**Background**

A national civil-protection agency buys equipment for fire and rescue services by public tender. Its crews need a small first-person-view (FPV) quadcopter of the five-inch racing class. They will use it to look quickly into places a crew cannot enter, to carry very light items in, and to train pilots, who crash often. The agency will take 3,000 a year.

**Goals**

- Carry a 0.5 kg payload under the belly on a 12 mm strap.
- Weigh no more than 600 g ready to fly, with battery and without payload.
- Give total thrust of at least four times the loaded weight.
- Hover for at least 3 minutes with the full payload.
- Reach 100 km/h in still air without payload.
- Take an upward blow of 100 N at any one motor, as in a hard landing, without lasting bend.
- Allow a bent arm to be changed with hex keys, leaving the electronics in place.
- Let the pilot set the flight camera by hand from 15° down to 45° up.

**Constraints**

- Fit a case of 420 × 350 × 150 mm inside, with propellers and antennas on.
- Run from six-cell, 22.2 V lithium packs with XT60 and JST XH plugs, to suit the agency's chargers.
- Accept five-inch propellers with a 5 mm bore and M5 nut.
- Carry an action camera of up to 150 g, counted as payload, on the standard three-prong M5 fork.
- Work with the agency's 5.8 GHz analogue video goggles and 2.4 GHz control transmitters.
- Fly in dry weather from -10 to 40 °C.
- Cost no more than EUR 250 to make, battery included.
- The maker is a medium-sized electromechanical firm. It has sheet-metal, casting, machining, plastics, printing and electronics departments, and the usual suppliers of heat treatment, plating, motors, radio parts and fasteners.

The designer's answer:

**What the craft must lift and survive**

I plan on about 670 g of craft plus 500 g of payload, so 1.17 kg or 11.5 N. Four times that is 46 N. I size each motor for 15 N, 60 N in all, or 5.2 times the loaded weight. The frame sees two cases: 15 N up at every motor, and 100 N up at one.

**Setting the four propellers around the body**

The discs are 128 mm across. Fore and aft, motors 136 mm apart leave 8 mm between tips. A square of 136 mm would fit the case easily, but each disc would then reach to 4 mm from the centre line and strike the body, which is 18 mm to each side at its ends. At 180 mm across, the discs pass the body by about 8 mm. The width over the discs is 308 mm.

An upright video antenna 168 mm long would not fit under the case's 150 mm lid. It leans back instead, 28° above the deck, and its tip stands 132 mm above the ground.

**Arms that can be changed**

One plate with four arms saves screws, but one bent arm scraps it. I use four separate arms, clamped between a bottom and a middle plate. Two M3 screws hold each root. One of them runs on into a 25 mm standoff and the other into a press nut in the middle plate. The roots are notched round the board stack's screw heads, so an arm slides outward once its two screws are drawn. One shape serves all four corners, since two arms lie turned over.

Carbon laminate is the usual choice. It would save about 50 g on roughly 120 g of sheet (1.6 against 2.8 g/cm³), but it costs more per sheet, and the cost aim decides for 7075-T6 aluminium. Each arm is 11 × 5 mm, slotted 5 mm wide under its leads. At the last slot, 56.5 mm from the motor, 100 N gives 100 × 56.5 / (6 × 5² / 6) = 226 MPa. I estimate 290 MPa at the root, still to be tested, against a yield of about 500. Ordinary 6082, which yields near 260, would stay bent.

The three plates and two camera cheeks are 2 mm sheet of the same alloy. All are routed flat, with inside corners a small cutter can reach, then black anodised.

**Motors and propellers**

Ideal power for 15 N through one disc is 327 W. At a figure of merit of 0.6 it is 545 W, which at 30,000 rpm needs 0.17 N m. A 1,750 rpm/V motor gives 5.5 mN m/A, so 38 A gives 0.2 N m. The propeller is driven directly. Its 4.1 inch pitch at 30,000 rpm corresponds to 52 m/s, or 187 km/h, well above the speed asked for.

The wound stators, magnets and 684 bearings are bought. Base, bell, flux ring and shaft are turned, since 12,000 of each a year repay their set-ups. At full speed each 0.4 g magnet pulls outward with 0.0004 × 0.0127 × 3,142² = 50 N, so the magnets are bonded inside a steel ring, which also carries the flux.

The ring is pressed on the aluminium bell with 0.030 to 0.071 mm of interference. At -10 °C the bell shrinks about 0.01 mm more than the ring, so the joint still grips. An O-ring preloads the two bearings. A washer and M2 screw under the lower one carry the propeller's pull into a shoulder of the base.

The propellers are moulded in polycarbonate, two of each hand, with the bore reamed to 5.03 mm. A flanged M5 lock nut clamps each one on its bell.

**Soft parts where it hits the ground**

Motor guards, bumpers, camera mount and tail holder are TPU. Printing needs no tools but takes machine time for every piece. At 3,000 to 12,000 of each a year, moulds serve the cost aim better. They ask for draft and for openings that clear without undercuts, but for the tail holder's shallow snap seats, which flex off the mould; only the camera mount needs a slide. The five holes in the tail holder's sloping face lie across the draw and are to be drilled afterwards. The guards' skids carry the arms 5.5 mm above the ground. The motor screws seat on metal spacers in the guards' floors, so the soft material does not loosen them.

**Power, boards and leads**

Hovering loaded takes about 110 W of ideal power. At one third overall efficiency that is 330 W, or 15 A. A 1,300 mAh pack used to 80 % then lasts 4.2 minutes. A larger pack would lengthen the flight but add to a mass that is already over.

One speed controller with four channels and one flight controller stand on rubber grommets on the common 30.5 mm pattern. The phase leads run along the arms under releasable ties, and the arms keep solid webs at those ties. The two 12 AWG power leads pass through closed eyes in the tail holder, so a tug does not reach the solder. No two sockets on the flight controller have the same number of ways. Camera, video transmitter, receiver and antennas are bought.

**Building and mending it**

The root screws stand in the bottom plate as pilots. Arms, middle plate and standoffs go on from above. Motors and guards follow, then the speed controller with its soldered leads, the flight controller, the camera between its cheeks, the tail, and the receiver on its foam tape. The top plate closes the body, and propellers and pack come last. To change an arm, the crew opens its ties by hand, draws four motor screws and two root screws, and slides it out. The receiver lies on the flight controller, since on an arm it would have to be moved across too.

**Check against the brief**

- Payload, 0.5 kg on a 12 mm strap: met for strength. At full thrust it pulls 0.5 × 60 / 1.17 = 26 N. The two bars beside the strap's slots then see 13 × 15 / 4 / (2.5 × 2² / 6) = 29 MPa, and the plate between the root screws 26 × 54 / 4 / (19 × 2² / 6) = 28 MPa, against about 500. The screw heads under the belly are only 1.85 mm above the ground, so a loaded craft must start from a stand or from the hand. Hands risk cuts there, so a stand of bent sheet, not in the model yet, is to come with each craft. It must carry the four skids 100 mm up and be open in the middle, for loads up to 100 mm deep.
- Mass, 600 g: missed, at about 670 g (pack 210, frame 165, motors and propellers 176, boards 38, the rest 78). Carbon alone would not close the gap. It must come together with a 1,050 mAh pack, 40 g lighter: that makes about 580 g and 3.8 minutes' hover, but costs more and holds bursts to 126 A. The lighter craft must still be weighed, and a carbon arm put to the 100 N.
- Thrust, four times the loaded weight: 5.2 times by calculation, to be tested, and only in bursts, since it takes 0.17 N m from motors rated at 0.1 N m.
- Hover, 3 minutes: about 4 by calculation, to be tested.
- 100 km/h: the pitch allows it, to be tested.
- 100 N at a motor: 226 MPa in the arm by calculation. The root is an estimate, to be tested.
- Arm change with hex keys: met on all four arms. The ties open by hand, where plain ones would need a cutter, and the receiver stays in the body.
- Camera tilt, -15° to 45°: met. Under a flat camera mount the lens would swing freely only up to 44°, and at 45° its rim would press 0.06 mm into the mount. A recess 0.5 mm deep clears it by 0.4 mm. At 15° down the rim stays 0.9 mm above the deck.
- Case, 420 × 350 × 150 mm: met, at 369 × 308 × 132 mm.
- Pack, propeller and action-camera interfaces: met in size, with XT60 and seven-way XH plugs, M5 shafts, and 3 mm prongs 3.2 mm apart with a 5.2 mm hole; how far the soft fork gives under 150 g is to be tested.
- Goggles and control transmitters: radios of the right bands are fitted; pairing is to be tested.
- -10 to 40 °C, dry: the ring's fit holds; pack and electronics are to be tested. Nothing is sealed against rain.
- EUR 250: not costed, which must be done before release. Aluminium sheet, one arm for four corners, moulded soft parts and bought stators serve it.

Weak spots: the speed controller relies on the propellers' wash and would overheat at full current in still air, so it is set to throttle back when hot. The guards' floors cover the round vents in the arms, so the motors draw most of their air from the sides. The XT60 pair is rated at 60 A but sees bursts near 150 A; the flight controller times them and then holds the current to 60 A. How long a burst may last is to be found by test. There is no main fuse or switch, since either could drop the craft in flight. The plug is the only isolator, so after a crash the pilot must disarm and pull it before anything else. The pilot must tuck the pack's leads under the strap before take-off, or they can reach a propeller. The craft's XT60 must be fixed at the tail, and the pack's power and balance leads made too short to reach the discs. That need is missed: a seat in the tail holder that takes the pull of unplugging, and lengths that reach it but no disc, have still to be worked out.

**Open blades, an unfused pack and 70 g too much**

The model that follows has neither the carbon frame and smaller pack nor the fixed XT60 and short pack leads, and the stand is still to be drawn. The mass, the leads, the stand, the cost and the time allowed for bursts hold up its release. So do the open blades and the unfused pack: whether the agency will take them near its crews has still to be asked.

design.py (build123d, millimetres) builds the pieces and their assembly, and ends with product, the parts list, where each made piece names the folder of its shop programs. Its other words: bodies: what moves as one, the first standing still; joins: how the copies of a body hold; joints: a tree, each at 0 in the pose drawn; holds_by: the pair that keeps a setting, or hand, or load; flexible: thin and springy; cables: drawn only; order: each copy with the way it comes from, and how far; show: about six seconds of the product at work; in_place: wound, tied or threaded where it sits; carries: the load of its use; yearly: how many are made in a year; spec: the ratings, loads, sizes and flows of such a product; drives: what moves each axis; tools: tool points with their payload; balances: it walks, flies, swims or balances; tolerances: datums, sizes and fits that matter, by piece. Part 1 of 2:

FILE: design.py
import math

from build123d import *

# Five-inch FPV quadcopter. The nose points to -y, so the craft's right side is -x.

UP = (Align.CENTER, Align.CENTER, Align.MIN)
DOWN = (Align.CENTER, Align.CENTER, Align.MAX)
SIDES = (-1, 1)

MOTOR_X, MOTOR_Y = 90, 68
ARM_ANGLE, ARM_W, ARM_T = 33, 11, 5
PLATE_T, CHEEK_T = 2, 2
STANDOFF_AF, STANDOFF_L, STANDOFF_THREAD = 5, 25, 8
ARM_Z = 5.5  # the guards' skids carry the arms this high
BOTTOM_Z = ARM_Z - PLATE_T
MIDDLE_Z = ARM_Z + ARM_T
DECK_Z = MIDDLE_Z + PLATE_T
TOP_Z = DECK_Z + STANDOFF_L
ROOF_Z = TOP_Z + PLATE_T
POST_X, NOSE_Y, TAIL_Y = 13.5, -76, 81  # the standoffs at both ends
ROOT_POST = (15, 27)  # the standoff on each arm's first screw
ROOT_NUT = (23.5, 24.5)  # the press nut on its second
PRESS_NUT_H, PRESS_NUT_SHANK = 1.5, 1.4
STACK = 30.5  # standard square of the board stack, M3
BAY, BAY_Y = 20, 59  # standard square of the video transmitter, M2
M2_HOLE, M3_HOLE, PRESS_NUT_HOLE, HEAD_HOLE, WASHER_T = 2.2, 3.2, 4.2, 6.5, 0.3
ROOT_HOLE = 3.05  # arm and deck fit closely on the screws, which place the arm as dowels do
ARM_PAD_R, ARM_NOSE, ARM_NOSE_R = 12, 6, 9  # under the motor
SHAFT_HOLE = 6.5  # room under the shaft's screw
ARM_SLOT_W, ARM_SLOTS = 5, [(7.5, 25), (29, 45), (49, 59)]  # from the motor; webs stay under the ties
ARM_VENTS = [(0, -8, 5), (0, 8, 5), (9, 0, 7)]  # place and diameter
CAMERA_W, CAMERA_Y, CAMERA_Z, CAMERA_TILT = 19, -64, 24, 25  # standard 19 mm micro camera
CHEEK_X, CAMERA_THREAD = (CAMERA_W + CHEEK_T) / 2, 4.5
TAB_Y, TAB_L, TAB_H, TAB_SLOT, TAB_SLOT_L = -56, 10, 1.8, 2.1, 9.4  # the cheeks' tabs have 0.1 of play each way
CHEEK_PINCH = 0.04  # each plate is sprung so far by the cheeks, and clamps them
PAYLOAD_SLOT_L, PAYLOAD_SLOT_W, PAYLOAD_SLOT_X = 15, 3, 8  # for a 12 mm payload strap

# Half outlines, as (x, y, corner radius). An end's lobe is measured from its standoff, outward.
END_LOBE = [(-7, 1, 3), (-4.5, 4.5, 2.5), (4.5, 4.5, 4.4), (4.5, -3, 4)]
NOSE_LOBE = [(POST_X + x, NOSE_Y - y, r) for x, y, r in END_LOBE]
TAIL_LOBE = [(POST_X + x, TAIL_Y + y, r) for x, y, r in reversed(END_LOBE)]
REAR_ROOT = [(16.5, 10, 14), (29.5, 22, 4), (26, 32.5, 4)]
FRONT_ROOT = [(x, -y, r) for x, y, r in reversed(REAR_ROOT)]
BAY_EDGE = [(12, 35, 6), (12, 43, 4), (13.5, 46, 3), (13.5, 52, 3), (11.5, 55, 4), (11.5, 63, 4), (13.5, 66, 3), (13.5, 73, 4)]
MIDDLE_EDGE = [*NOSE_LOBE, (14, -68, 6), (14, -34, 9), *FRONT_ROOT, *REAR_ROOT, *BAY_EDGE, *TAIL_LOBE]
BOTTOM_EDGE = [(9, -34, 5), *FRONT_ROOT, *REAR_ROOT, (9, 34, 5)]
TOP_EDGE = [(8, -66, 6), (8, -80.5, 2), *NOSE_LOBE[2:], (15, -69, 6), (15, -36, 8), (19.5, -30, 4), (19.5, -24, 4), (17, -19, 5),
            (17, 24, 2), (19.5, 26, 2), (19.5, 31, 3), (14.5, 39, 8), (14.5, 73, 5), *TAIL_LOBE[:2], (8, 85.5, 2), (8, 53, 5)]
# The roots butt on the centre line and are notched round the stack's screws: an arm slides out when its two screws are drawn
ARM_ROOT = [(0.02, 23, 1), (0.02, 9.3, 1), (16.4, 19.9, 3.2), (20.8, 13.2, 1)]
ARM_ROOT_WINDOW = [(2.5, 14, 1.6), (12, 20.6, 1.6), (9.5, 27.3, 1.6), (2.5, 21.8, 1.6)]
# Windows, as the halves of symmetric ones and as pairs
MIDDLE_WINDOWS = [[(7, -73.5, 2), (7, -56, 2)], [(7, -53, 2), (9, -34, 2)], [(10, -29, 3), (10, -14, 3)], [(11.5, -8.5, 3), (11.5, 8.5, 3)],
                  [(10, 14, 3), (10, 29, 3)], [(7, 43, 2), (7, 57.5, 2)], [(7, 60.5, 2), (7, 78, 2)]]
BOTTOM_WINDOWS = [[(10, -29, 3), (10, -14, 3)], [(4, -7.5, 2), (4, 7.5, 2)], [(10, 14, 3), (10, 29, 3)]]
TOP_WINDOWS = [[(7, -62.5, 2), (7, -48, 2)], [(7.5, -45, 2), (11, -28, 2)], [(11, 29, 2), (10, 40, 2)], [(9.5, 43.5, 2), (9.5, 50, 2)]]
TOP_LATTICE = [[(2, -25, 1.5), (13, -22, 1.5), (13, -3, 1.5)], [(1.5, -20.5, 1.5), (12, 0, 1.5), (1.5, 20.5, 1.5)], [(13, 3, 1.5), (13, 22, 1.5), (2, 25, 1.5)]]
CHEEK_FRONT, CHEEK_BACK = -72, -46

# ---- Motor, a 2306 outrunner of 1750 rpm/V. Heights count from the top of the arm
MOTOR_HOLES = 16  # standard pattern, M3, across opposite holes
BASE_D, BASE_T, BASE_NOTCH, BASE_NOTCH_R = 26, 3, 7, 11
TUBE_D, TUBE_FOOT_D, TUBE_SHOULDER_D = 11, 12.5, 7.8
BEARING_BORE, BEARING_D, BEARING_W, BEARING_RING_D = 4, 9, 4, 5.6  # 684
BEARING_Z = (2.5, 9.5)
BEARING_SEAT, JOURNAL_D = BEARING_D - 0.012, BEARING_BORE - 0.006  # N7, and g5 so that the O-ring can preload the pair and the rotor pulls out
TUBE_TOP = BEARING_Z[1] + BEARING_W
STATOR_D, STATOR_H, STATOR_Z, TEETH = 23, 6, 6.5, 12
AIR_GAP, POLES, MAGNET_W, MAGNET_H, MAGNET_Z = 0.25, 14, 4.4, 7, 6
BELL_D, RING_BORE, RING_Z, RING_TOP = 29, 27, 4.8, 14
GLUE, RING_PRESS = 0.04, 0.04  # play of a bonded seat; the bell's spigot is so much larger than the flux ring, which it centres
SPIGOT_Z, SKIRT_BORE, SKIRT_TOP = 12, 24.2, 15.2
HUB_BORE, HUB_Z, SEAT_D, SEAT_Z = 5.5, 16, 12, 19.5
CROWN = [(6.6, 19), (12.6, 17.3), (BELL_D / 2, 15.4)]  # the bell's outside, from the seat to the rim
SPOKES, SPOKE_W, WINDOW_R, WINDOW_CORNER = 6, 1.8, (6.7, 12), 1.4
COLLAR_D, COLLAR_Z, PRESS = 7, 14.3, 0.025
SHAFT_D, SHAFT_THREAD_Z, SHAFT_TOP = 5, 25, 34.7  # standard M5 propeller shaft
SHAFT_HOLLOW_D, SHAFT_HOLLOW_L, SHAFT_TAP_L, SHAFT_DRILL_L = 2, 8, 6, 8
LEAD_IN = 0.3

BLADES, PROP_HUB_D, PROP_HUB_H, PROP_BORE = 3, 13, 7, 5.03
BLADE_EDGE, BLADE_BELLY = 0.7, 2.1  # at the root the edges swell, to stay within the belly of the greatest thickness
# radius, leading edge, trailing edge, their heights, greatest thickness. The root flares into the hub: 29 MPa under 350 N of pull at full speed
BLADE = [(3.2, 5.3, -5.3, 4.1, 3, 4.8), (4.8, 5.1, -5.2, 4.7, 2.9, 4.4), (6.5, 5, -5.3, 5.4, 2.7, 3.8), (9, 5.2, -5.9, 6.3, 2.3, 3.1),
         (12, 5.8, -7.3, 7.1, 1.6, 2.6), (16, 6.4, -8.5, 7.7, 1, 2.1), (20, 6.8, -8.8, 7.9, 0.9, 1.9), (25, 7.1, -8.3, 8.2, 1.2, 1.8),
         (30, 7.3, -7.3, 8.3, 1.7, 1.7), (36, 7.3, -6.2, 8.3, 2.5, 1.6), (42, 7, -5.2, 8.2, 3.4, 1.5), (48, 6.4, -4.5, 8, 4.2, 1.4),
         (54, 5.3, -3.9, 7.8, 5, 1.3), (58, 4.3, -3.6, 7.7, 5.5, 1.3), (61, 3.2, -3.3, 7.6, 5.9, 1.2), (63, 2, -2.9, 7.5, 6.2, 1.2),
         (64, 0.9, -2.4, 7.3, 6.4, 1.2)]
# name: side, end, spin seen from above (1 anticlockwise), where one blade points
ROTORS = {"rear right": (-1, 1, 1, 92), "front right": (-1, -1, -1, 5), "front left": (1, -1, 1, 82), "rear left": (1, 1, -1, 83)}

DRAFT = 1.5
SOFT_WALL, SOFT_PLAY = 2, 0.1
GUARD_RIM, GUARD_OPEN = 4, -3  # the rim's height, and where it ends toward the root
SPACER_D, SPACER_L, GUARD_SQUEEZE = 4.5, 2, 0.2  # the motor's screws seat on spacers in the guard's floor; their tips stay 1.3 under the winding
BUMPER_BACK = 5.5
MOUNT_T, PRONG_T, PRONG_GAP, PRONG_R, PRONG_HOLE = 3, 3, 3.2, 7.5, 5.2  # standard three-prong action-camera fork, M5
PRONG_Y, PRONG_Z, PRONG_FOOT = -58, 12, (-69, -35)
NUT_BOSS, NUT_POCKET = 4, 7.6  # grips the fork's M5 nut, 8 across, and keeps it when the bolt is out
RIB_Y, RIB_T, RIB_H = -47.8, 2.2, 9  # ties the prongs, behind the swing of the camera's fingers
PRONG_EYE, PRONG_EYE_D = (-44, 5.5), 2.6
MOUNT_SINK_D, MOUNT_SINK = 6, 1.2  # the screws' heads lie low, clear of the pack
LENS_RECESS, LENS_RECESS_Y = (10, 6, 0.5), -71  # under the mount, for the lens's rim at full tilt
MOUNT_EDGE = [(5, -72, 7), (8.8, -77, 3), (10.5, -80.8, 2.5), (18.3, -80.8, 4.6), (18.3, -73, 4), (15, -69, 6), (15, -38, 14),
              (20.5, -30, 5), (20.5, -21.5, 5), (11, -21.5, 4), (7, -26, 5)]
SLEEVE_D, SLEEVE_BORE, WEB_T = 9.6, 5.7, 5  # the bore narrows upward, and squeezes the standoff's corners
# The tail holder's hood: two walls carry a sloping face. Its places count down the slope from the antenna's axis
HOOD_W, HOOD_WALL, FACE_T, FACE_TOP, FACE_END = 14.6, 2.5, 6.5, -9.5, 16
SHUT_OFF = 3  # the hood's open front and back lean so far, since the mould's halves shut on each other there
SMA_WALL, SMA_HOLE = 3, 6.5  # standard SMA jack, 1/4-36
FLANGE_L, FLANGE_W, FLANGE_T, FLANGE_HOLES = 16, 5.7, 1.7, 12.2  # its two-hole flange lies in a groove behind the face
EYE_X, EYE_AT, EYE_D = 2.5, 12.3, 3.7  # closed eyes grip the two power leads
EAR_X, EAR_W, EAR_H, EAR_END, EAR_SLIT = 15, 8, 14.7, 97.5, (3, 3.6)
SNAP_D, SNAP_MOUTH, SNAP_NECK, SNAP_LEAD = 2.7, 2.1, 1.5, 4.4  # ears and hood grip the dipole; its bulge lies between the hood's walls

# ---- Aerials, pack and strap
AERIAL_AT, AERIAL_RISE, AERIAL_L, AERIAL_D = (0, 85, 47), 28, 168, 4.5
AERIAL_CAP_D, AERIAL_CAP_L, SMA_D, SMA_PITCH, SMA_AF = 16, 19, 6.35, 25.4 / 36, 8
DIPOLE_Y, DIPOLE_Z, DIPOLE_L, DIPOLE_D = 93, 22, 60, 3  # its tips lie outside the propellers' discs, its feed 10 under the power leads
PAD_T, PAD_W, PAD_Y = 5, 20, (-18, 44)
PACK_W, PACK_H, PACK_Y = 40, 40, (-28, 54)
PACK_Z = ROOF_Z + PAD_T
WRAP_T, WRAP_RIM, WRAP_SEAM_X = 0.4, 7, -12
STRAP_W, STRAP_T, STRAP_Y = 20, 1.5, 13.8
TIE_W, TIE_T, TIES = 2.5, 0.9, (27, 61)  # along the arm, from the motor
RECEIVER, RECEIVER_PAD_T = (20, 11, 3.5), 2
PLUG_AT, PLUG_WAY, PLUG_ACROSS = (16, 117.5, 76), (0.04, 0.15, -1), (0.3, 0.95, 0.15)
BALANCE_AT, BALANCE_WAY = (19.5, 101, 79), (0.6, 0.55, 0.55)
XT60_PITCH, XT60_HALF, XH_PITCH, SH_PITCH, PLUG_GRIP = 7.2, 17, 2.5, 1, 0.04

# ---- Board stack
BOARD_T, BOARD_HOLE, GROMMET_D, GROMMET_UNDER, GROMMET_OVER, STACK_NUT_H = 1.6, 4, 6, 3.2, 2.2, 2.4
GROMMET_H = GROMMET_UNDER + BOARD_T + GROMMET_OVER
ESC_SIZE, FC_SIZE, BOARD_CORNER = (44, 44), (37, 37), 3
ESC_Z = DECK_Z + STACK_NUT_H + GROMMET_UNDER
FC_Z = ESC_Z + GROMMET_H + STACK_NUT_H
PHASE_PAD_X, PHASE_PAD_Y, BATTERY_PAD, CAPACITOR_PAD = ESC_SIZE[0] / 2 - 1.8, (2, 6, 10), (7.5, 19), (2.5, 20)
BATTERY_HOLE = 3  # takes the 12 AWG conductor
CAPACITOR_D, CAPACITOR_L, CAPACITOR_Y, CAPACITOR_Z = 10, 20, 24.5, ESC_Z + BOARD_T + 0.3
SOCKET_H, SOCKET_L, PLUG_OUT = 2.9, 4.3, 2  # JST SH, side entry
# name: x and y of the mouth, the way it faces, pins
ESC_SOCKET = (0, -21.5, -1, 8)
# No two sockets have the same number of ways. The 12 V video socket is the narrowest, so no plug of a 5 V unit enters it
FC_SOCKETS = {"stack": (-4, -18, -1, 8), "camera": (7.5, -18, -1, 6), "video": (2, 18, 1, 4), "receiver": (-7, 18, 1, 5)}
VTX_SIZE, VTX_H = 26, 10
PHASE_D, POWER_D, SIGNAL_D, BALANCE_D = 1.8, 4, 0.8, 1.2  # 20, 12, 30 and 24 AWG


def square(side, y=0):
    return [(i * side / 2, y + j * side / 2) for j in SIDES for i in SIDES]


def mirrored(x, y):
    return [(i * x, j * y) for j in SIDES for i in SIDES]


def pair(x, y):
    return [(i * x, y) for i in SIDES]


END_POSTS = pair(POST_X, NOSE_Y) + pair(POST_X, TAIL_Y)
ROOT_POSTS = mirrored(*ROOT_POST)
MOUNT_POSTS, REAR_POSTS = END_POSTS[:2] + ROOT_POSTS[:2], ROOT_POSTS[2:] + END_POSTS[2:]
MOTOR_SCREWS = square(MOTOR_HOLES / math.sqrt(2))
AERIAL = Plane(AERIAL_AT, x_dir=(1, 0, 0), z_dir=(0, math.cos(math.radians(AERIAL_RISE)), math.sin(math.radians(AERIAL_RISE))))
HOOD_FACE = Plane(AERIAL.origin - (0, 0, DECK_Z), AERIAL.x_dir, AERIAL.z_dir)
JACK_SCREWS = [(0, i * FLANGE_HOLES / 2) for i in SIDES]
FACE_HOLES = [(0, 0, SMA_HOLE), *[(*spot, M2_HOLE) for spot in JACK_SCREWS], *[(*spot, EYE_D) for spot in pair(EYE_X, EYE_AT)]]


def outline(corners):
    """A face inside corners (x, y, radius)."""
    with BuildSketch() as face:
        with BuildLine():
            FilletPolyline([c[:2] for c in corners], radius=[c[2] for c in corners], close=True)
        make_face()
    flat = face.face()
    return flat if flat.normal_at().Z > 0 else -flat


def other_side(corners):
    return [(-x, y, r) for x, y, r in reversed(corners)]


def symmetric(half):
    return outline(half + other_side(half))


def turned(profile):
    """A half section through (radius, height) points, to revolve about Z."""
    return Face(Wire.make_polygon([(r, 0, z) for r, z in profile]))


def on_arm(x, y):
    """A place of the frame's rear left quarter, measured along and across the arm from its motor."""
    spot = Vector(x - MOTOR_X, y - MOTOR_Y).rotate(Axis.Z, -ARM_ANGLE)
    return spot.X, spot.Y


def arm_pad(more=0):
    """The arm's end under the motor: a disc drawn out to a nose."""
    big, small = ARM_PAD_R + more, ARM_NOSE_R + more
    along = (ARM_PAD_R - ARM_NOSE_R) / ARM_NOSE
    across = math.sqrt(1 - along**2)
    wide = [(big * along, i * big * across) for i in SIDES]
    narrow = [(ARM_NOSE + small * along, i * small * across) for i in SIDES]
    with BuildSketch() as pad:
        with BuildLine():
            ThreePointArc(wide[1], (-big, 0), wide[0])
            Line(wide[0], narrow[0])
            ThreePointArc(narrow[0], (ARM_NOSE + small, 0), narrow[1])
            Line(narrow[1], wide[1])
        make_face()
    return pad.face()


# ---- Frame
def make_arm():
    edge = ARM_W / 2
    root = [(*on_arm(x, y), r) for x, y, r in ARM_ROOT]
    corners = [(0, -edge, 1), (0, edge, 1), (-73, edge, 8), (*on_arm(12, 32.5), 5), *root, (-76, -edge, 14)]
    with BuildPart() as arm:
        with BuildSketch() as plan:
            add(outline(corners))
            add(arm_pad())
            fillet([v for v in plan.vertices() if abs(abs(v.Y) - edge) < 0.01 and -ARM_PAD_R < v.X < 0], 22)
            add(outline([(*on_arm(x, y), r) for x, y, r in ARM_ROOT_WINDOW]), mode=Mode.SUBTRACT)
            for near, far in ARM_SLOTS:
                with Locations((-(near + far) / 2, 0)):
                    SlotOverall(far - near, ARM_SLOT_W, mode=Mode.SUBTRACT)
        extrude(amount=ARM_T / 2, both=True)
        with Locations(*MOTOR_SCREWS):
            Hole(M3_HOLE / 2)
        with Locations(on_arm(*ROOT_POST), on_arm(*ROOT_NUT)):
            Hole(ROOT_HOLE / 2)
        for x, y, d in [(0, 0, SHAFT_HOLE), *ARM_VENTS]:
            with Locations((x, y)):
                Hole(d / 2)
    return arm.part


def make_bottom_plate():
    with BuildPart() as plate:
        with BuildSketch():
            add(symmetric(BOTTOM_EDGE))
            add([symmetric(half) for half in BOTTOM_WINDOWS], mode=Mode.SUBTRACT)
            with Locations(*pair(PAYLOAD_SLOT_X, 0)):
                SlotOverall(PAYLOAD_SLOT_L, PAYLOAD_SLOT_W, rotation=90, mode=Mode.SUBTRACT)
        extrude(amount=PLATE_T)
        with Locations(*ROOT_POSTS, *mirrored(*ROOT_NUT)):
            Hole(M3_HOLE / 2)
        with Locations(*square(STACK)):
            Hole(HEAD_HOLE / 2)
    return plate.part


def make_middle_plate():
    with BuildPart() as plate:
        with BuildSketch():
            add(symmetric(MIDDLE_EDGE))
            add([symmetric(half) for half in MIDDLE_WINDOWS], mode=Mode.SUBTRACT)
            with Locations(*pair(CHEEK_X, TAB_Y)):
                SlotCenterToCenter(TAB_SLOT_L, TAB_SLOT, rotation=90, mode=Mode.SUBTRACT)
        extrude(amount=PLATE_T)
        with Locations(*END_POSTS, *square(STACK)):
            Hole(M3_HOLE / 2)
        with Locations(*ROOT_POSTS):
            Hole(ROOT_HOLE / 2)
        with Locations(*mirrored(*ROOT_NUT)):
            Hole(PRESS_NUT_HOLE / 2)
        with Locations(*square(BAY, BAY_Y)):
            Hole(M2_HOLE / 2)
    return plate.part


def make_top_plate():
    with BuildPart() as plate:
        with BuildSketch():
            add(symmetric(TOP_EDGE))
            add([symmetric(half) for half in TOP_WINDOWS], mode=Mode.SUBTRACT)
            add([outline(c) for window in TOP_LATTICE for c in (window, other_side(window))], mode=Mode.SUBTRACT)
            with Locations(*pair(CHEEK_X, TAB_Y)):
                SlotCenterToCenter(TAB_SLOT_L, TAB_SLOT, rotation=90, mode=Mode.SUBTRACT)
        extrude(amount=PLATE_T)
        with Locations(*END_POSTS, *ROOT_POSTS):
            Hole(M3_HOLE / 2)
    return plate.part


def make_camera_cheek():
    """Lies flat: x runs along the craft, y up from the deck."""
    low, high, middle, relief = -CHEEK_PINCH, STANDOFF_L + CHEEK_PINCH, STANDOFF_L / 2, 1
    with BuildPart() as cheek:
        with BuildSketch():
            add(outline([(CHEEK_FRONT, low, 2), (CHEEK_BACK, low, 1), (CHEEK_BACK - 4, middle, 8), (CHEEK_BACK, high, 1), (CHEEK_FRONT, high, 2)]))
            with Locations((TAB_Y, middle)):
                RectangleRounded(TAB_L - 0.1, STANDOFF_L + 2 * TAB_H, 0.5)
            # the tabs' roots are relieved, so that the shoulders seat
            with Locations(*[(TAB_Y + i * (TAB_L / 2 - 0.05 + relief), y) for i in SIDES for y in (low, high)]):
                Circle(relief, mode=Mode.SUBTRACT)
            with Locations((TAB_Y, middle)):
                SlotOverall(19, 7, rotation=90, mode=Mode.SUBTRACT)
        extrude(amount=CHEEK_T)
        with Locations((CAMERA_Y, CAMERA_Z - DECK_Z)):
            Hole(M2_HOLE / 2)
    return cheek.part


# ---- Motor
def make_motor_base():
    seat, tube, c = BEARING_SEAT / 2, TUBE_D / 2, LEAD_IN
    low, high = BEARING_Z[0] + BEARING_W, BEARING_Z[1]
    with BuildPart() as base:
        revolve(turned([(seat + c, 0), (BASE_D / 2 - c, 0), (BASE_D / 2, c), (BASE_D / 2, BASE_T - 1), (BASE_D / 2 - 1, BASE_T),
                        (TUBE_FOOT_D / 2, BASE_T), (TUBE_FOOT_D / 2, STATOR_Z), (tube, STATOR_Z), (tube, TUBE_TOP - c), (tube - c, TUBE_TOP),
                        (seat + c, TUBE_TOP), (seat, TUBE_TOP - c), (seat, high), (TUBE_SHOULDER_D / 2, high), (TUBE_SHOULDER_D / 2, low),
                        (seat, low), (seat, c)]), Axis.Z)
        with BuildSketch():  # cooling notches; the leads leave by the one that faces the body
            with PolarLocations(BASE_NOTCH_R + 3, 4):
                SlotCenterToCenter(6, BASE_NOTCH)
        extrude(amount=BASE_T, mode=Mode.SUBTRACT)
        with Locations(*MOTOR_SCREWS):
            Cylinder(3 / 2, BASE_T, align=UP, mode=Mode.SUBTRACT)  # M3
    return base.part


def bell_window():
    inner, outer = WINDOW_R
    with BuildSketch() as window:
        Circle(outer)
        Circle(inner, mode=Mode.SUBTRACT)
        with PolarLocations(0, 2, -180 / SPOKES, 720 / SPOKES):
            Rectangle(BELL_D, SPOKE_W, align=(Align.MIN, Align.CENTER), mode=Mode.SUBTRACT)
    with BuildSketch() as rounded:
        add(window.faces().sort_by(SortBy.AREA)[0])
        fillet(rounded.vertices(), WINDOW_CORNER)
    return rounded.face()


def make_bell():
    spigot, bore, c = (RING_BORE + RING_PRESS) / 2, HUB_BORE / 2, LEAD_IN
    with BuildPart() as bell:
        revolve(turned([(bore, SEAT_Z), (SEAT_D / 2, SEAT_Z), *CROWN, (BELL_D / 2, RING_TOP), (spigot, RING_TOP), (spigot, SPIGOT_Z + c),
                        (spigot - c, SPIGOT_Z), (SKIRT_BORE / 2, SPIGOT_Z), (SKIRT_BORE / 2, SKIRT_TOP), (SEAT_D / 2, HUB_Z),
                        (bore + c, HUB_Z), (bore, HUB_Z + c)]), Axis.Z)
        with BuildSketch(Plane.XY.offset(SPIGOT_Z)):
            with PolarLocations(0, SPOKES):
                add(bell_window())
        extrude(amount=SEAT_Z, mode=Mode.SUBTRACT)
        with BuildSketch(Plane.XY.offset(SPIGOT_Z)):  # the teeth that stay between these notches space the magnets
            with PolarLocations(spigot - 0.5, POLES):
                Rectangle(3, MAGNET_W + 0.1)
        extrude(amount=MAGNET_Z + MAGNET_H - SPIGOT_Z, mode=Mode.SUBTRACT)
    return bell.part


def make_flux_ring():
    with BuildPart() as ring:
        with BuildSketch(Plane.XY.offset(RING_Z)):
            Circle(BELL_D / 2)
            Circle(RING_BORE / 2, mode=Mode.SUBTRACT)
        extrude(amount=RING_TOP - RING_Z)
        chamfer(ring.edges().filter_by(GeomType.CIRCLE), 0.2)
    return ring.part


def make_shaft():
    journal, seat, top, c = JOURNAL_D / 2, (HUB_BORE + PRESS) / 2, SHAFT_D / 2, LEAD_IN
    with BuildPart() as shaft:
        revolve(turned([(0, BEARING_Z[0]), (journal - c, BEARING_Z[0]), (journal, BEARING_Z[0] + c), (journal, COLLAR_Z), (COLLAR_D / 2, COLLAR_Z),
                        (COLLAR_D / 2, HUB_Z), (seat, HUB_Z), (seat, SEAT_Z - 0.6), (top, SEAT_Z - 0.1), (top, SHAFT_TOP - 0.6),
                        (top - 0.6, SHAFT_TOP), (0, SHAFT_TOP)]), Axis.Z)
        with Locations((0, 0, SHAFT_TOP)):
            Cylinder(SHAFT_HOLLOW_D / 2, SHAFT_HOLLOW_L, align=DOWN, mode=Mode.SUBTRACT)
        with Locations((0, 0, BEARING_Z[0])):
            Cylinder(1.6 / 2, SHAFT_DRILL_L, align=UP, mode=Mode.SUBTRACT)
            Cylinder(2 / 2, SHAFT_TAP_L, align=UP, mode=Mode.SUBTRACT)  # M2
    return shaft.part


def make_stator_core():
    with BuildPart() as core:
        with BuildSketch(Plane.XY.offset(STATOR_Z)):
            Circle(STATOR_D / 2)
            Circle(STATOR_D / 2 - 0.7, mode=Mode.SUBTRACT)
            with PolarLocations(STATOR_D / 2, TEETH, 180 / TEETH):
                Rectangle(3, 1.3, mode=Mode.SUBTRACT)
            Circle(6.9)
            with PolarLocations(8.8, TEETH):
                Rectangle(4.6, 1.8)
            Circle((TUBE_D + GLUE) / 2, mode=Mode.SUBTRACT)
        extrude(amount=STATOR_H)
    return core.part


def make_stator_winding():
    with BuildPart() as winding:
        for k in range(TEETH):
            tooth = Plane.YZ.rotated((0, 0, k * 360 / TEETH)).offset(7)
            with BuildSketch(tooth):
                with Locations((0, STATOR_Z + STATOR_H / 2)):
                    RectangleRounded(3.6, STATOR_H + 4, 1.5)
                    Rectangle(1.8, STATOR_H, mode=Mode.SUBTRACT)
            extrude(amount=3.5)
        with BuildSketch(Plane.XY.offset(STATOR_Z - 2.2)):  # the links from coil to coil
            Circle(9.6)
            Circle(7.6, mode=Mode.SUBTRACT)
        extrude(amount=0.8)
    return winding.part


def make_magnet():
    with BuildPart() as magnet:
        with BuildSketch(Plane.XY.offset(MAGNET_Z)):
            Circle((RING_BORE - GLUE) / 2)
            Circle(STATOR_D / 2 + AIR_GAP, mode=Mode.SUBTRACT)
            Rectangle(BELL_D, MAGNET_W, align=(Align.MIN, Align.CENTER), mode=Mode.INTERSECT)
        extrude(amount=MAGNET_H)
    return magnet.part


# ---- Propeller
def blade_line(row, hand, lift):
    """Points across the blade at one radius, from the leading edge back; lift 1 on top, -1 underneath, 0 on the camber line."""
    r, lead, trail, z_lead, z_trail, thick = row
    edge, points = max(BLADE_EDGE, thick - BLADE_BELLY), []
    for f, fullness in ((0, 0), (0.12, 0.7), (0.35, 1), (0.7, 0.7), (1, 0)):
        camber = 0.2 * (lead - trail) * f * (1 - f)
        half = (edge + (thick - edge) * fullness) / 2
        points.append(Vector(r, hand * (lead + f * (trail - lead)), z_lead + f * (z_trail - z_lead) + camber + lift * half))
    return points


def blade(hand):
    sections = []
    for row in BLADE:
        top, under = blade_line(row, hand, 1), blade_line(row, hand, -1)[::-1]
        sections.append(Wire([Edge.make_spline(top), Edge.make_line(top[-1], under[0]), Edge.make_spline(under), Edge.make_line(under[-1], top[0])]))
    return Solid.make_loft(sections)


def propeller(hand):
    with BuildPart() as prop:
        with BuildSketch():
            Circle(PROP_HUB_D / 2)
        extrude(amount=PROP_HUB_H, taper=0.6)
        with PolarLocations(0, BLADES):
            add(blade(hand))
        Hole(PROP_BORE / 2)
    return prop.part


def make_propeller_ccw():
    return propeller(1)


def make_propeller_cw():
    return propeller(-1)


# ---- Soft parts
def make_motor_guard():
    """Its origin lies on the underside of the arm: a floor, a skid ring under it and a rim round the arm's nose."""
    outside, inside = arm_pad(SOFT_PLAY + SOFT_WALL), arm_pad(SOFT_PLAY)
    with BuildPart() as guard:
        extrude(outside, GUARD_RIM, dir=(0, 0, 1), taper=DRAFT)
        extrude(inside, GUARD_RIM, dir=(0, 0, 1), taper=-DRAFT, mode=Mode.SUBTRACT)
        split(bisect_by=Plane((GUARD_OPEN, 0, 0), z_dir=(1, 0, -0.6)))
        extrude(-outside, ARM_Z, taper=2 * DRAFT)
        extrude(Pos(0, 0, -ARM_Z) * arm_pad(0.4), ARM_Z - SPACER_L - GUARD_SQUEEZE, dir=(0, 0, 1), taper=DRAFT, mode=Mode.SUBTRACT)
        with Locations(*MOTOR_SCREWS):
            Hole((SPACER_D - SOFT_PLAY) / 2)
        Hole(SHAFT_HOLE / 2)
    return guard.part


def make_bumper():
    """Its origin lies under the plate, between the two standoffs; it faces -y."""
    half = [(x, y - NOSE_Y, r) for x, y, r in MIDDLE_EDGE[:5]] + [(14, 20, 3)]
    with BuildPart() as bumper:
        with BuildSketch(Plane.XY.offset(-SOFT_WALL)):
            offset(symmetric(half), SOFT_PLAY + SOFT_WALL - 0.4)
            Rectangle(60, 2 * BUMPER_BACK + 20, align=(Align.CENTER, Align.CENTER), mode=Mode.INTERSECT)
            split(bisect_by=Plane.XZ.offset(-BUMPER_BACK))
        extrude(amount=SOFT_WALL + PLATE_T - 0.1)
        with BuildSketch():
            offset(symmetric(half), SOFT_PLAY)
        extrude(amount=PLATE_T, mode=Mode.SUBTRACT)
        with Locations(*pair(POST_X, 0)):
            Hole(M3_HOLE / 2)
    return bumper.part


def prong(x0, x1, foot, radius=PRONG_R):
    """One prong of the fork between x0 and x1 at the bolt's height, drafted toward its top."""
    lean = math.tan(math.radians(0.6))
    with BuildPart() as piece:
        with BuildSketch(Plane.YZ):
            with BuildLine():
                flanks = []
                for y, way in zip(foot, (1, -1)):
                    out = Vector(y - PRONG_Y, 1 - PRONG_Z)
                    touch = out.normalized().rotate(Axis.Z, -way * math.degrees(math.acos(radius / out.length))) * radius
                    flanks.append((PRONG_Y + touch.X, PRONG_Z + touch.Y))
                Polyline(flanks[0], (foot[0], 1), (foot[1], 1), flanks[1])
                ThreePointArc(flanks[1], (PRONG_Y, PRONG_Z + radius), flanks[0])
            make_face()
        extrude(amount=20, both=True)
        with BuildSketch(Plane.XZ):
            low, high = PRONG_Z * lean, 10 * lean
            Polygon((x0 - low, 0), (x1 + low, 0), (x1 - high, PRONG_Z + 10), (x0 + high, PRONG_Z + 10), align=None)
        extrude(amount=100, mode=Mode.INTERSECT)
    return piece.part


def fork_bolt_way(reach=0):
    """The bolt's hole, the pocket for its nut, and the eye in the prongs' tails."""
    face = -1.5 * PRONG_T - PRONG_GAP
    with BuildPart() as way:
        with BuildSketch(Plane.YZ.offset(face)):
            with Locations((PRONG_Y, PRONG_Z)):
                Circle(PRONG_HOLE / 2)
        extrude(amount=-2 * face + 0.5)
        with BuildSketch(Plane.YZ.offset(face)):
            with Locations((PRONG_Y, PRONG_Z)):
                RegularPolygon(NUT_POCKET / 2, 6, major_radius=False)
        extrude(amount=-NUT_BOSS - 0.5 - reach, taper=-0.6)
        with BuildSketch(Plane.YZ.offset(0.5 - face)):
            with Locations(PRONG_EYE):
                Circle(PRONG_EYE_D / 2)
        extrude(amount=2 * face - NUT_BOSS - 1 - reach)
    return way.part


def boss_coring():
    """Hollows the nut's boss from below"""
    with BuildPart() as hollow:
        with BuildSketch():
            with Locations((-PRONG_T - PRONG_GAP - NUT_BOSS / 2, PRONG_Y)):
                RectangleRounded(3, 10, 1)
        extrude(amount=PRONG_Z - 7, taper=1)
    return hollow.part


def make_camera_mount():
    pitch = PRONG_T + PRONG_GAP
    with BuildPart() as mount:
        extrude(symmetric(MOUNT_EDGE), MOUNT_T)
        fillet(mount.edges().group_by(Axis.Z)[-1], 0.8)
        for x in (-pitch, 0, pitch):
            add(prong(x - PRONG_T / 2, x + PRONG_T / 2, PRONG_FOOT))
        add(prong(-pitch - PRONG_T / 2 - NUT_BOSS, -pitch, (PRONG_Y - PRONG_R - 1, PRONG_Y + PRONG_R + 1), PRONG_R - 0.6))
        with BuildSketch():
            with Locations((0, RIB_Y)):
                Rectangle(2 * pitch, RIB_T)
        extrude(amount=RIB_H, taper=1)
        add([fork_bolt_way(), boss_coring()], mode=Mode.SUBTRACT)
        with Locations((0, LENS_RECESS_Y)):
            Box(*LENS_RECESS, align=UP, mode=Mode.SUBTRACT)
        with Locations(*[(x, y, MOUNT_T) for x, y in MOUNT_POSTS]):
            CounterBoreHole(M3_HOLE / 2, MOUNT_SINK_D / 2, MOUNT_SINK)
    return mount.part


def on_face(down, deep=0):
    """A place (y, z above the deck) down the hood's sloping face, and deep behind it."""
    spot = HOOD_FACE.from_local_coords((0, down, -deep))
    return spot.Y, spot.Z


def shut_off_run(height):
    return height * math.tan(math.radians(SHUT_OFF))


def hood_front():
    """Where the front edges of the hood's walls meet the deck."""
    y, z = on_face(FACE_TOP, FACE_T)
    return y - shut_off_run(z)


def upright(profile, width, x=0):
    """A side profile (y, z) that stands on the deck, its flanks drafted."""
    with BuildPart() as piece:
        with BuildSketch(Plane.YZ.offset(x)):
            add(Face(Wire.make_polygon(profile)))
        extrude(amount=width, both=True)
        with BuildSketch(Plane.XZ):
            with Locations((x, 0)):
                Trapezoid(width, 50, 89.4, align=(Align.CENTER, Align.MIN))
        extrude(amount=-120, mode=Mode.INTERSECT)
    return piece.part


def ear(width, x):
    knee = EAR_H - 6.2
    return upright([(TAIL_Y, 0), (EAR_END, 0), (EAR_END - shut_off_run(knee), knee), (EAR_END - 3.5, EAR_H), (TAIL_Y + 0.3, EAR_H)], width, x)


def hood():
    lip = on_face(FACE_END)
    with BuildPart() as solid:
        add(upright([(hood_front(), 0), (lip[0] + shut_off_run(lip[1]), 0), lip, on_face(FACE_TOP), on_face(FACE_TOP, FACE_T)], HOOD_W))
        fillet(solid.edges().filter_by(Axis((0, 0, 0), AERIAL.z_dir), tolerance=1), 3)
        add(ear(HOOD_W, 0))
    return solid.part


def hood_hollow():
    """The room between the hood's walls, and the groove that keeps the jack from turning."""
    lip, seat = on_face(FACE_END), on_face(FLANGE_L / 2 + 0.2, SMA_WALL)
    front, back = [(hood_front() - 5, 45), (hood_front() - 5, 0)], EAR_END + 1
    with BuildPart() as hollow:
        add(upright([*front, (back, 0), (back, lip[1]), lip, on_face(FACE_END, FACE_T), on_face(FACE_TOP - 2, FACE_T)], HOOD_W - 2 * HOOD_WALL))
        add(upright([*front, (seat[0] + 0.5, 0), seat, on_face(FACE_TOP - 2, SMA_WALL)], FLANGE_W + 0.8))
        add(hood(), mode=Mode.INTERSECT)
    return hollow.part


def ears():
    return [ear(EAR_W, side * EAR_X) for side in SIDES]


def holder_coring():
    """The sleeves' bores, and the slot by which the dipole snaps up into ears and hood."""
    neck, lead, high = SNAP_MOUTH / 2, SNAP_LEAD / 2, DIPOLE_Z - DECK_Z
    with BuildPart() as hollow:
        with BuildSketch(Plane.YZ):
            with Locations((DIPOLE_Y, high)):
                Circle(SNAP_D / 2)
                Polygon((-neck, 0), (-neck, -SNAP_NECK), (-lead, -high), (lead, -high), (neck, -SNAP_NECK), (neck, 0), align=None)
        extrude(amount=EAR_X + EAR_W, both=True)
        add(hood().fuse(*ears()), mode=Mode.INTERSECT)
        with BuildSketch():
            with Locations(*pair(POST_X, TAIL_Y)):
                Circle(SLEEVE_BORE / 2)
        extrude(amount=STANDOFF_L, taper=0.6)
    return hollow.part


def make_tail_holder(holes=FACE_HOLES):
    """Its origin lies on the deck, on the craft's axis."""
    with BuildPart() as holder:
        with BuildSketch():
            with Locations(*pair(POST_X, TAIL_Y)):
                Circle(SLEEVE_D / 2)
        extrude(amount=STANDOFF_L, taper=0.8)
        with BuildSketch():
            with Locations((0, TAIL_Y)):
                Rectangle(2 * POST_X, WEB_T)
        extrude(amount=STANDOFF_L, taper=0.8)
        add([hood(), *ears()])
        add([hood_hollow(), holder_coring()], mode=Mode.SUBTRACT)
        with BuildSketch(Plane.XY.offset(EAR_H)):
            with Locations(*pair(EAR_X, TAIL_Y + SLEEVE_D / 2 + EAR_SLIT[1] / 2)):
                RectangleRounded(*EAR_SLIT, 1)
        extrude(amount=SOFT_WALL - EAR_H, taper=1, mode=Mode.SUBTRACT)
        for x, down, d in holes:
            with Locations(HOOD_FACE.location * Pos(x, down)):
                Hole(d / 2, FACE_T)
    return holder.part


def make_battery_pad():
    with BuildPart() as pad:
        with BuildSketch():
            RectangleRounded(PAD_W, PAD_Y[1] - PAD_Y[0], 3)
        extrude(amount=PAD_T)
    return pad.part


# ---- Boards
def board(size):
    with BuildPart() as pcb:
        with BuildSketch():
            RectangleRounded(*size, BOARD_CORNER)
        extrude(amount=BOARD_T)
        with Locations(*square(STACK)):
            Hole(BOARD_HOLE / 2)
    return pcb.part


def make_speed_controller():
    with BuildPart() as pcb:
        add(board(ESC_SIZE))
        with Locations(*pair(*BATTERY_PAD)):
            Hole(BATTERY_HOLE / 2)
    return pcb.part


def make_flight_controller():
    return board(FC_SIZE)


# ---- Bought parts
def ring(outside, bore, height):
    with BuildPart() as piece:
        Cylinder(outside / 2, height, align=UP)
        Hole(bore / 2)
    return piece.part


def button_screw(length):
    """ISO 7380, M3."""
    with BuildPart() as screw:
        with BuildSketch(Plane.XZ):
            with BuildLine():
                Polyline((1.3, 1.65), (0, 1.65), (0, -length), (1.15, -length), (1.5, 0.35 - length), (1.5, 0), (2.85, 0), (2.85, 0.25))
                RadiusArc((2.85, 0.25), (1.3, 1.65), -3)
            make_face()
        revolve(axis=Axis.Z)
        with BuildSketch(Plane.XY.offset(1.65)):
            RegularPolygon(1, 6, major_radius=False)
        extrude(amount=-1.1, mode=Mode.SUBTRACT)
    return screw.part


def cap_screw(length):
    """ISO 4762, M2."""
    with BuildPart() as screw:
        Cylinder(1, length, align=DOWN)
        Cylinder(1.9, 2, align=UP)
        with BuildSketch(Plane.XY.offset(2)):
            RegularPolygon(0.75, 6, major_radius=False)
        extrude(amount=-1.1, mode=Mode.SUBTRACT)
    return screw.part


def hexagon(across, bore, height):
    with BuildPart() as nut:
        with BuildSketch():
            RegularPolygon(across / 2, 6, major_radius=False)
        extrude(amount=height)
        Hole(bore / 2)
    return nut.part


def make_standoff():
    with BuildPart() as post:
        add(hexagon(STANDOFF_AF, 2.5, STANDOFF_L))
        for z, way in ((0, UP), (STANDOFF_L, DOWN)):
            with Locations((0, 0, z)):
                Cylinder(3 / 2, STANDOFF_THREAD, align=way, mode=Mode.SUBTRACT)  # M3
    return post.part


def make_propeller_nut():
    with BuildPart() as nut:
        revolve(turned([(0, 0), (5.4, 0), (5.4, 0.8), (3.9, 1.7), (3.9, 6.2), (3.3, 6.8), (0, 6.8)]), Axis.Z)
        with BuildSketch():
            RegularPolygon(4, 6, major_radius=False)
        extrude(amount=4.8)
        Hole(SHAFT_D / 2)
    return nut.part


def make_press_nut():
    """SP-M3-2."""
    with BuildPart() as nut:
        Cylinder(6.35 / 2, PRESS_NUT_H, align=UP)
        Cylinder((PRESS_NUT_HOLE + 0.05) / 2, PRESS_NUT_SHANK, align=DOWN)
        Hole(3 / 2)
    return nut.part


def make_o_ring():
    with BuildPart() as seal:
        Torus(2.5, 0.5)
    return seal.part


def make_grommet():
    with BuildPart() as grommet:
        Cylinder(GROMMET_D / 2, GROMMET_H, align=UP)
        with Locations((0, 0, GROMMET_UNDER)):
            add(ring(GROMMET_D + 1, BOARD_HOLE, BOARD_T), mode=Mode.SUBTRACT)
        Hole(3 / 2)
    return grommet.part


def make_capacitor():
    """Lies along y; its legs lie on the pads of the board."""
    with BuildPart() as can:
        with BuildSketch(Plane.XZ.offset(-CAPACITOR_Y)):
            Circle(CAPACITOR_D / 2)
        extrude(amount=-CAPACITOR_L)
        fillet(can.edges().filter_by(GeomType.CIRCLE), 0.8)
        with BuildSketch(Plane.XZ.offset(-CAPACITOR_Y)):
            with Locations(*pair(CAPACITOR_PAD[0], 0)):
                Rectangle(0.6, 0.6)
        extrude(amount=CAPACITOR_Y - CAPACITOR_PAD[1] + 1)
    return can.part


def make_capacitor_pad():
    """Foam tape that takes the can's weight off its legs."""
    with BuildPart() as pad:
        Box(CAPACITOR_D - 2, CAPACITOR_L - 4, CAPACITOR_Z - DECK_Z - CAPACITOR_D / 2 + 0.5, align=UP)
        with Locations((0, 0, CAPACITOR_Z - DECK_Z)):
            Cylinder(CAPACITOR_D / 2, CAPACITOR_L, rotation=(90, 0, 0), mode=Mode.SUBTRACT)
    return pad.part


def signal_plug(pins, grip=PLUG_GRIP):
    """JST SH housing; its origin lies on the board, under the socket's mouth, which faces +y."""
    with BuildPart() as plug:
        with Locations((0, -3, 0.6)):
            Box(pins + 0.6 + grip, 3 + PLUG_OUT, 1.8, align=(Align.CENTER, Align.MIN, Align.MIN))
        with Locations((0, 0, 0.2)):
            Box(pins + 2, PLUG_OUT, SOCKET_H - 0.2, align=(Align.CENTER, Align.MIN, Align.MIN))
    return plug.part


def signal_socket(pins):
    with BuildPart() as socket:
        Box(pins + 2, SOCKET_L, SOCKET_H, align=(Align.CENTER, Align.MAX, Align.MIN))
        add(signal_plug(pins, 0), mode=Mode.SUBTRACT)
    return socket.part


def make_flight_camera():
    """Its origin is the tilt axis; it looks along -y."""
    with BuildPart() as camera:
        with BuildSketch(Plane.XZ):
            RectangleRounded(CAMERA_W, CAMERA_W, 2.5)
        extrude(amount=5.5, both=True)
        with BuildSketch(Plane.XZ):
            Circle(6)
        extrude(amount=9)
        with BuildSketch(Plane.XZ.offset(9)):
            Circle(7)
        extrude(amount=6)
        with BuildSketch(Plane.XZ.offset(15)):
            Circle(5)
        extrude(amount=-1, mode=Mode.SUBTRACT)
        for side in SIDES:
            with BuildSketch(Plane.YZ.offset(side * CAMERA_W / 2)):
                Circle(1)  # M2
            extrude(amount=-side * CAMERA_THREAD, mode=Mode.SUBTRACT)
    return camera.part


def make_camera_lens():
    with BuildPart() as lens:
        with BuildSketch(Plane.XY):
            with BuildLine():
                Polyline((0, -15.9), (0, -14), (5, -14), (5, -14.6))
                RadiusArc((5, -14.6), (0, -15.9), 11)
            make_face()
        revolve(axis=Axis.Y)
    return lens.part


def make_video_transmitter():
    with BuildPart() as unit:
        with Locations(*square(BAY)):
            Cylinder(2, 2, align=UP)
        with BuildSketch(Plane.XY.offset(2)):
            RectangleRounded(VTX_SIZE, VTX_SIZE, 2.5)
        extrude(amount=VTX_H - 2)
        with Locations((0, 3, VTX_H)):  # the heat spreader's fins
            with GridLocations(3, 0, 7, 1):
                Box(1.6, VTX_SIZE - 10, 2.5, align=DOWN, mode=Mode.SUBTRACT)
        with Locations(*square(BAY)):
            Cylinder(1, 5, align=UP, mode=Mode.SUBTRACT)  # M2
    return unit.part


def make_sma_jack():
    with BuildPart() as jack:
        with BuildSketch(Plane.XY.offset(-SMA_WALL)):
            SlotOverall(FLANGE_L, FLANGE_W, rotation=90)
            with Locations(*JACK_SCREWS):
                Circle(1, mode=Mode.SUBTRACT)  # M2
        extrude(amount=-FLANGE_T)
        with Locations((0, 0, -SMA_WALL)):
            Cylinder(SMA_D / 2, 11, align=UP)
            Cylinder(1.8, 8, align=DOWN)
    return jack.part


def make_antenna_nut():
    with BuildPart() as nut:
        with BuildSketch(Plane.XY.offset(3)):
            RegularPolygon(SMA_AF / 2, 6, major_radius=False)
        extrude(amount=8)
        with Locations((0, 0, 3)):
            Cylinder(SMA_D / 2, 5, align=UP, mode=Mode.SUBTRACT)
    return nut.part


def make_video_antenna():
    rod, cap, neck = AERIAL_D / 2, AERIAL_CAP_D / 2, AERIAL_L - AERIAL_CAP_L
    with BuildPart() as antenna:
        revolve(turned([(0, 11), (3.3, 11), (3.3, 26), (rod, 36), (rod, neck - 4), (4, neck - 3), (4.5, neck), (cap, neck), (cap, AERIAL_L), (0, AERIAL_L)]), Axis.Z)
        fillet([e for e in antenna.edges().filter_by(GeomType.CIRCLE) if e.radius > cap - 0.1], 1.8)
    return antenna.part


def make_receiver_antenna():
    half, r = DIPOLE_L / 2, DIPOLE_D / 2
    side = [(2.4, 3), (r, 4.5), (r, half - 4), (1, half), (0, half)]
    with BuildPart() as dipole:
        revolve(turned([(x, -z) for x, z in reversed(side)] + side), Axis.Z)
    return dipole.part


def make_receiver():
    with BuildPart() as receiver:
        Box(*RECEIVER, align=UP)
        fillet(receiver.edges().group_by(Axis.Z)[-1], 1)
    return receiver.part


def make_receiver_pad():
    with BuildPart() as pad:
        Box(RECEIVER[0] - 2, 2.4, RECEIVER_PAD_T, align=UP)
    return pad.part


def cable_tie(crown, shoulder):
    """A tie round the arm and what lies on it, crown high and shoulder to each side; its head lies toward +y."""
    inside = [(ARM_W / 2, -ARM_T), (ARM_W / 2, 0.1), (shoulder, crown), (-shoulder, crown), (-ARM_W / 2, 0.1), (-ARM_W / 2, -ARM_T)]
    with BuildPart() as tie:
        with BuildSketch(Plane.YZ):
            room = Polygon(*inside, align=None)
            offset(amount=TIE_T)
            with Locations((ARM_W / 2 + 1.9, -1)):
                RectangleRounded(3, 3.6, 0.6)
            add(room, mode=Mode.SUBTRACT)
        extrude(amount=TIE_W / 2, both=True)
        with Locations((0, ARM_W / 2 + 2.1, -1)):
            Box(4, 3, 3.8)
    return tie.part


def make_battery():
    """Its origin lies under it. The wrap draws in over the cells' ends, stops in a rim on the front, and has a seam along the top."""
    front, back = PACK_Y
    rows = [(front, 2.5, 3), (front + 1, 1.5, 3), (front + 7, 0, 4), (back - 22, 0, 4), (back - 7, 2, 5), (back - 2, 4, 6), (back, 7, 6)]
    with BuildPart() as pack:
        for y, inset, corner in rows:
            with BuildSketch(Plane((0, y, PACK_H / 2), x_dir=(1, 0, 0), z_dir=(0, -1, 0))):
                RectangleRounded(PACK_W - 2 * inset, PACK_H - 2 * inset, corner)
        loft(ruled=True)
        with BuildSketch(Plane((0, front, PACK_H / 2), x_dir=(1, 0, 0), z_dir=(0, -1, 0))):
            RectangleRounded(PACK_W - 2 * WRAP_RIM, PACK_H - 2 * WRAP_RIM, 6)
        extrude(amount=-WRAP_T, mode=Mode.SUBTRACT)
        with Locations((WRAP_SEAM_X, (front + back) / 2, PACK_H - WRAP_T)):
            Box(2 * WRAP_T, back - front, 1, align=UP, mode=Mode.SUBTRACT)
    return pack.part


def strap_room(more):
    """The strap's path round the pack and under the top plate, seen from the nose."""
    top, under, side = PACK_Z + PACK_H, TOP_Z, PACK_W / 2
    corners = [(17, under, 0.05), (side + 3, PACK_Z + 2, 10), (side + 3, top, 8), (-side - 3, top, 8), (-side - 3, PACK_Z + 2, 10), (-17, under, 0.05)]
    with BuildSketch() as room:
        add(outline(corners))
        if more:
            offset(amount=more)
    return room.face()


def make_strap():
    with BuildPart() as strap:
        with BuildSketch(Plane.XZ):
            add(strap_room(STRAP_T))
            add(strap_room(0), mode=Mode.SUBTRACT)
        extrude(amount=STRAP_W / 2, both=True)
    return strap.part


def make_strap_tail():
    """The free end, which comes through the buckle and lies back on the hook tape."""
    with BuildPart() as tail:
        with BuildSketch(Plane.XZ):
            add(strap_room(2 * STRAP_T))
            add(strap_room(STRAP_T), mode=Mode.SUBTRACT)
            Polygon((-40, TOP_Z + 4), (0, TOP_Z + 4), (0, PACK_Z + 24), (40, PACK_Z + 24), (40, 100), (-40, 100), align=None, mode=Mode.INTERSECT)
        extrude(amount=STRAP_W / 2, both=True)
    return tail.part


def make_strap_buckle():
    with BuildPart() as buckle:
        with BuildSketch(Plane.YZ.offset(PACK_W / 2 + 3 + STRAP_T)):
            with Locations((0, PACK_Z + 24)):
                RectangleRounded(STRAP_W + 6, 12, 2.5)
                with Locations((0, 3)):
                    Rectangle(STRAP_W, 6, mode=Mode.SUBTRACT)
        extrude(amount=3)
    return buckle.part

def xt60_face(more):
    """The keyed section of the XT60: the plus end (+x) square, the minus end cut off at the corners."""
    w, h = 6.9 + more, 3.2 + more
    return outline([(w, h, 0.4), (2.5 - w, h, 0.4), (-w, h - 2.2, 0.4), (-w, 2.2 - h, 0.4), (2.5 - w, -h, 0.4), (w, -h, 0.4)])


def make_pack_plug():
    """XT60 socket half with its sheath; the pair meets at z = 0."""
    with BuildPart() as plug:
        extrude(xt60_face(PLUG_GRIP / 2), 7, dir=(0, 0, 1))
        extrude(xt60_face(0.9), XT60_HALF - 6, dir=(0, 0, -1))
        with BuildSketch(Plane.XY.offset(6 - XT60_HALF)):
            RectangleRounded(16.4, 8.8, 2)
        extrude(amount=-6, taper=10)
    return plug.part


def make_craft_plug():
    with BuildPart() as plug:
        extrude(xt60_face(0.9), XT60_HALF - 5, dir=(0, 0, 1))
        extrude(xt60_face(0), 7, dir=(0, 0, 1), mode=Mode.SUBTRACT)
        with BuildSketch(Plane.XY.offset(XT60_HALF - 5)):
            RectangleRounded(16.4, 8.8, 2)
        extrude(amount=5, taper=10)
    return plug.part


def make_balance_plug():
    """JST XH, seven ways."""
    with BuildPart() as plug:
        Box(6 * XH_PITCH + 3.2, 4, 7.5, align=UP)
        with GridLocations(XH_PITCH * 4, 0, 2, 1):
            with Locations((0, 2.2, 0)):
                Box(0.8, 0.8, 6, align=UP)
    return plug.part


# ---- Places
def heading(side, end):
    return math.degrees(math.atan2(end * math.sin(math.radians(ARM_ANGLE)), side * math.cos(math.radians(ARM_ANGLE))))


FLIP = Rot(180, 0, 0)
MOTORS = [Pos(side * MOTOR_X, end * MOTOR_Y, MIDDLE_Z) * Rot(0, 0, heading(side, end)) for side, end, _, _ in ROTORS.values()]
BELLS = [Pos(side * MOTOR_X, end * MOTOR_Y, MIDDLE_Z) for side, end, _, _ in ROTORS.values()]
PROPS = [place * Pos(0, 0, SEAT_Z) * Rot(0, 0, rotor[3]) for place, rotor in zip(BELLS, ROTORS.values())]
HANDS = [side * end for side, end, _, _ in ROTORS.values()]  # -1 where an arm lies turned over
BUMPERS = [Pos(0, NOSE_Y, MIDDLE_Z), Pos(0, TAIL_Y, MIDDLE_Z) * Rot(0, 0, 180)]
CAMERA = Pos(0, CAMERA_Y, CAMERA_Z) * Rot(-CAMERA_TILT, 0, 0)
RECEIVER_PLACE = Pos(0, 0, FC_Z + BOARD_T + RECEIVER_PAD_T) * Rot(0, 0, -90)  # on the flight controller, its leads toward the tail
PLUG = Plane(PLUG_AT, x_dir=Vector(PLUG_WAY).cross(Vector(PLUG_ACROSS).cross(Vector(PLUG_WAY))), z_dir=PLUG_WAY).location
BALANCE = Plane(BALANCE_AT, x_dir=Vector(BALANCE_WAY).cross(Vector(PLUG_WAY).cross(Vector(BALANCE_WAY))), z_dir=BALANCE_WAY).location


def socket_place(socket, z):
    x, y, way, _ = socket
    return Pos(x, y, z + BOARD_T) * Rot(0, 0, 90 - 90 * way)


STACK_SOCKETS = [socket_place(ESC_SOCKET, ESC_Z), socket_place(FC_SOCKETS["stack"], FC_Z)]
CAMERA_SOCKET, VIDEO_SOCKET, RECEIVER_SOCKET = [socket_place(FC_SOCKETS[name], FC_Z) for name in ("camera", "video", "receiver")]


def tie_place(k, along):
    """The heads of the ties face the waist."""
    return MOTORS[k] * Pos(-along, 0, 0) * Rot(0, 0, 90 + 90 * HANDS[k])


if __name__ == "__main__":
    arm, cheek, standoff, guard, bumper = make_arm(), make_camera_cheek(), make_standoff(), make_motor_guard(), make_bumper()
    base, bell, flux_ring, shaft = make_motor_base(), make_bell(), make_flux_ring(), make_shaft()
    core, winding, magnet, o_ring = make_stator_core(), make_stator_winding(), make_magnet(), make_o_ring()
    ccw, cw, prop_nut, press_nut, grommet = make_propeller_ccw(), make_propeller_cw(), make_propeller_nut(), make_press_nut(), make_grommet()
    outer_ring, inner_ring = ring(BEARING_D, BEARING_RING_D + 0.4, BEARING_W), ring(BEARING_RING_D, BEARING_BORE, BEARING_W)
    washer, spacer, stack_nut = ring(5, M2_HOLE, WASHER_T), ring(SPACER_D, M3_HOLE, SPACER_L), hexagon(5.5, 3, STACK_NUT_H)
    m3 = {length: button_screw(length) for length in (8, 10, 12, 16, 25)}
    m2 = {length: cap_screw(length) for length in (5, 6)}
    tie, receiver_pad = cable_tie(PHASE_D + 0.2, 1.5 * PHASE_D + 0.3), make_receiver_pad()
    socket_8, plug_8 = signal_socket(8), signal_plug(8)
    assembly = Compound(children=[
        Pos(0, 0, MIDDLE_Z) * make_middle_plate(),  # Middle plate-1
        Pos(0, 0, BOTTOM_Z) * make_bottom_plate(),  # Bottom plate-1
        Pos(0, 0, TOP_Z) * make_top_plate(),  # Top plate-1
        *[place * Pos(0, 0, -ARM_T / 2) * Rot(90 - 90 * hand, 0, 0) * arm for place, hand in zip(MOTORS, HANDS)],  # Arm
        *[Plane.YZ.offset(side * CHEEK_X - CHEEK_T / 2).location * Pos(0, DECK_Z) * cheek for side in SIDES],  # Camera cheek
        *[Pos(x, y, DECK_Z) * standoff for x, y in ROOT_POSTS + END_POSTS],  # Standoff
        *[Pos(x, y, DECK_Z) * press_nut for x, y in mirrored(*ROOT_NUT)],  # Press nut
        *[Pos(x, y, BOTTOM_Z) * FLIP * m3[16] for x, y in ROOT_POSTS],  # Root screw
        *[Pos(x, y, BOTTOM_Z) * FLIP * m3[12] for x, y in mirrored(*ROOT_NUT)],  # Arm screw
        *[Pos(x, y, MIDDLE_Z - SOFT_WALL) * FLIP * m3[10] for x, y in END_POSTS],  # Bumper screw
        *[Pos(x, y, ROOF_Z) * m3[8] for x, y in REAR_POSTS],  # Top screw
        *[Pos(x, y, ROOF_Z + MOUNT_T - MOUNT_SINK) * m3[10] for x, y in MOUNT_POSTS],  # Mount screw
        *[place * bumper for place in BUMPERS],  # Bumper
        Pos(0, 0, ROOF_Z) * make_camera_mount(),  # Camera mount-1
        Pos(0, 0, DECK_Z) * make_tail_holder(),  # Tail holder-1
        *[MOTORS[k] * Pos(0, 0, -ARM_T) * guard for k in (0, 3)],  # Rear guard
        *[MOTORS[k] * Pos(0, 0, -ARM_T) * guard for k in (1, 2)],  # Front guard
        *[place * Pos(x, y, -ARM_T - SPACER_L) * spacer for place in MOTORS for x, y in MOTOR_SCREWS],  # Guard spacer
        *[place * Pos(x, y, -ARM_T - SPACER_L) * FLIP * m3[10] for place in MOTORS for x, y in MOTOR_SCREWS],  # Motor screw
        *[place * base for place in MOTORS],  # Motor base
        *[place * core for place in MOTORS],  # Stator core
        *[place * winding for place in MOTORS],  # Stator winding
        *[place * Pos(0, 0, z) * outer_ring for place in MOTORS for z in BEARING_Z],  # Bearing outer ring
        *[place * Pos(0, 0, z) * inner_ring for place in MOTORS for z in BEARING_Z],  # Bearing inner ring
        *[place * shaft for place in BELLS],  # Shaft
        *[place * bell for place in BELLS],  # Bell
        *[place * flux_ring for place in BELLS],  # Flux ring
        *[place * Rot(0, 0, k * 360 / POLES) * magnet for place in BELLS for k in range(POLES)],  # Magnet
        *[place * Pos(0, 0, (TUBE_TOP + COLLAR_Z) / 2) * o_ring for place in BELLS],  # Preload ring
        *[place * Pos(0, 0, BEARING_Z[0]) * FLIP * washer for place in BELLS],  # Shaft washer
        *[place * Pos(0, 0, BEARING_Z[0] - WASHER_T) * FLIP * m2[5] for place in BELLS],  # Shaft screw
        PROPS[0] * ccw,  # Red propeller-1
        PROPS[2] * ccw,  # Anticlockwise propeller-1
        *[PROPS[k] * cw for k in (1, 3)],  # Clockwise propeller
        *[place * Pos(0, 0, PROP_HUB_H) * prop_nut for place in PROPS],  # Propeller nut
        *[Pos(x, y, MIDDLE_Z) * FLIP * m3[25] for x, y in square(STACK)],  # Stack screw
        *[Pos(x, y, DECK_Z) * stack_nut for x, y in square(STACK)],  # Deck nut
        *[Pos(x, y, z - GROMMET_UNDER) * grommet for z in (ESC_Z, FC_Z) for x, y in square(STACK)],  # Grommet
        *[Pos(x, y, z + BOARD_T + GROMMET_OVER) * stack_nut for z in (ESC_Z, FC_Z) for x, y in square(STACK)],  # Stack nut
        Pos(0, 0, ESC_Z) * make_speed_controller(),  # Speed controller-1
        Pos(0, 0, FC_Z) * make_flight_controller(),  # Flight controller-1
        Pos(0, 0, CAPACITOR_Z) * make_capacitor(),  # Capacitor-1
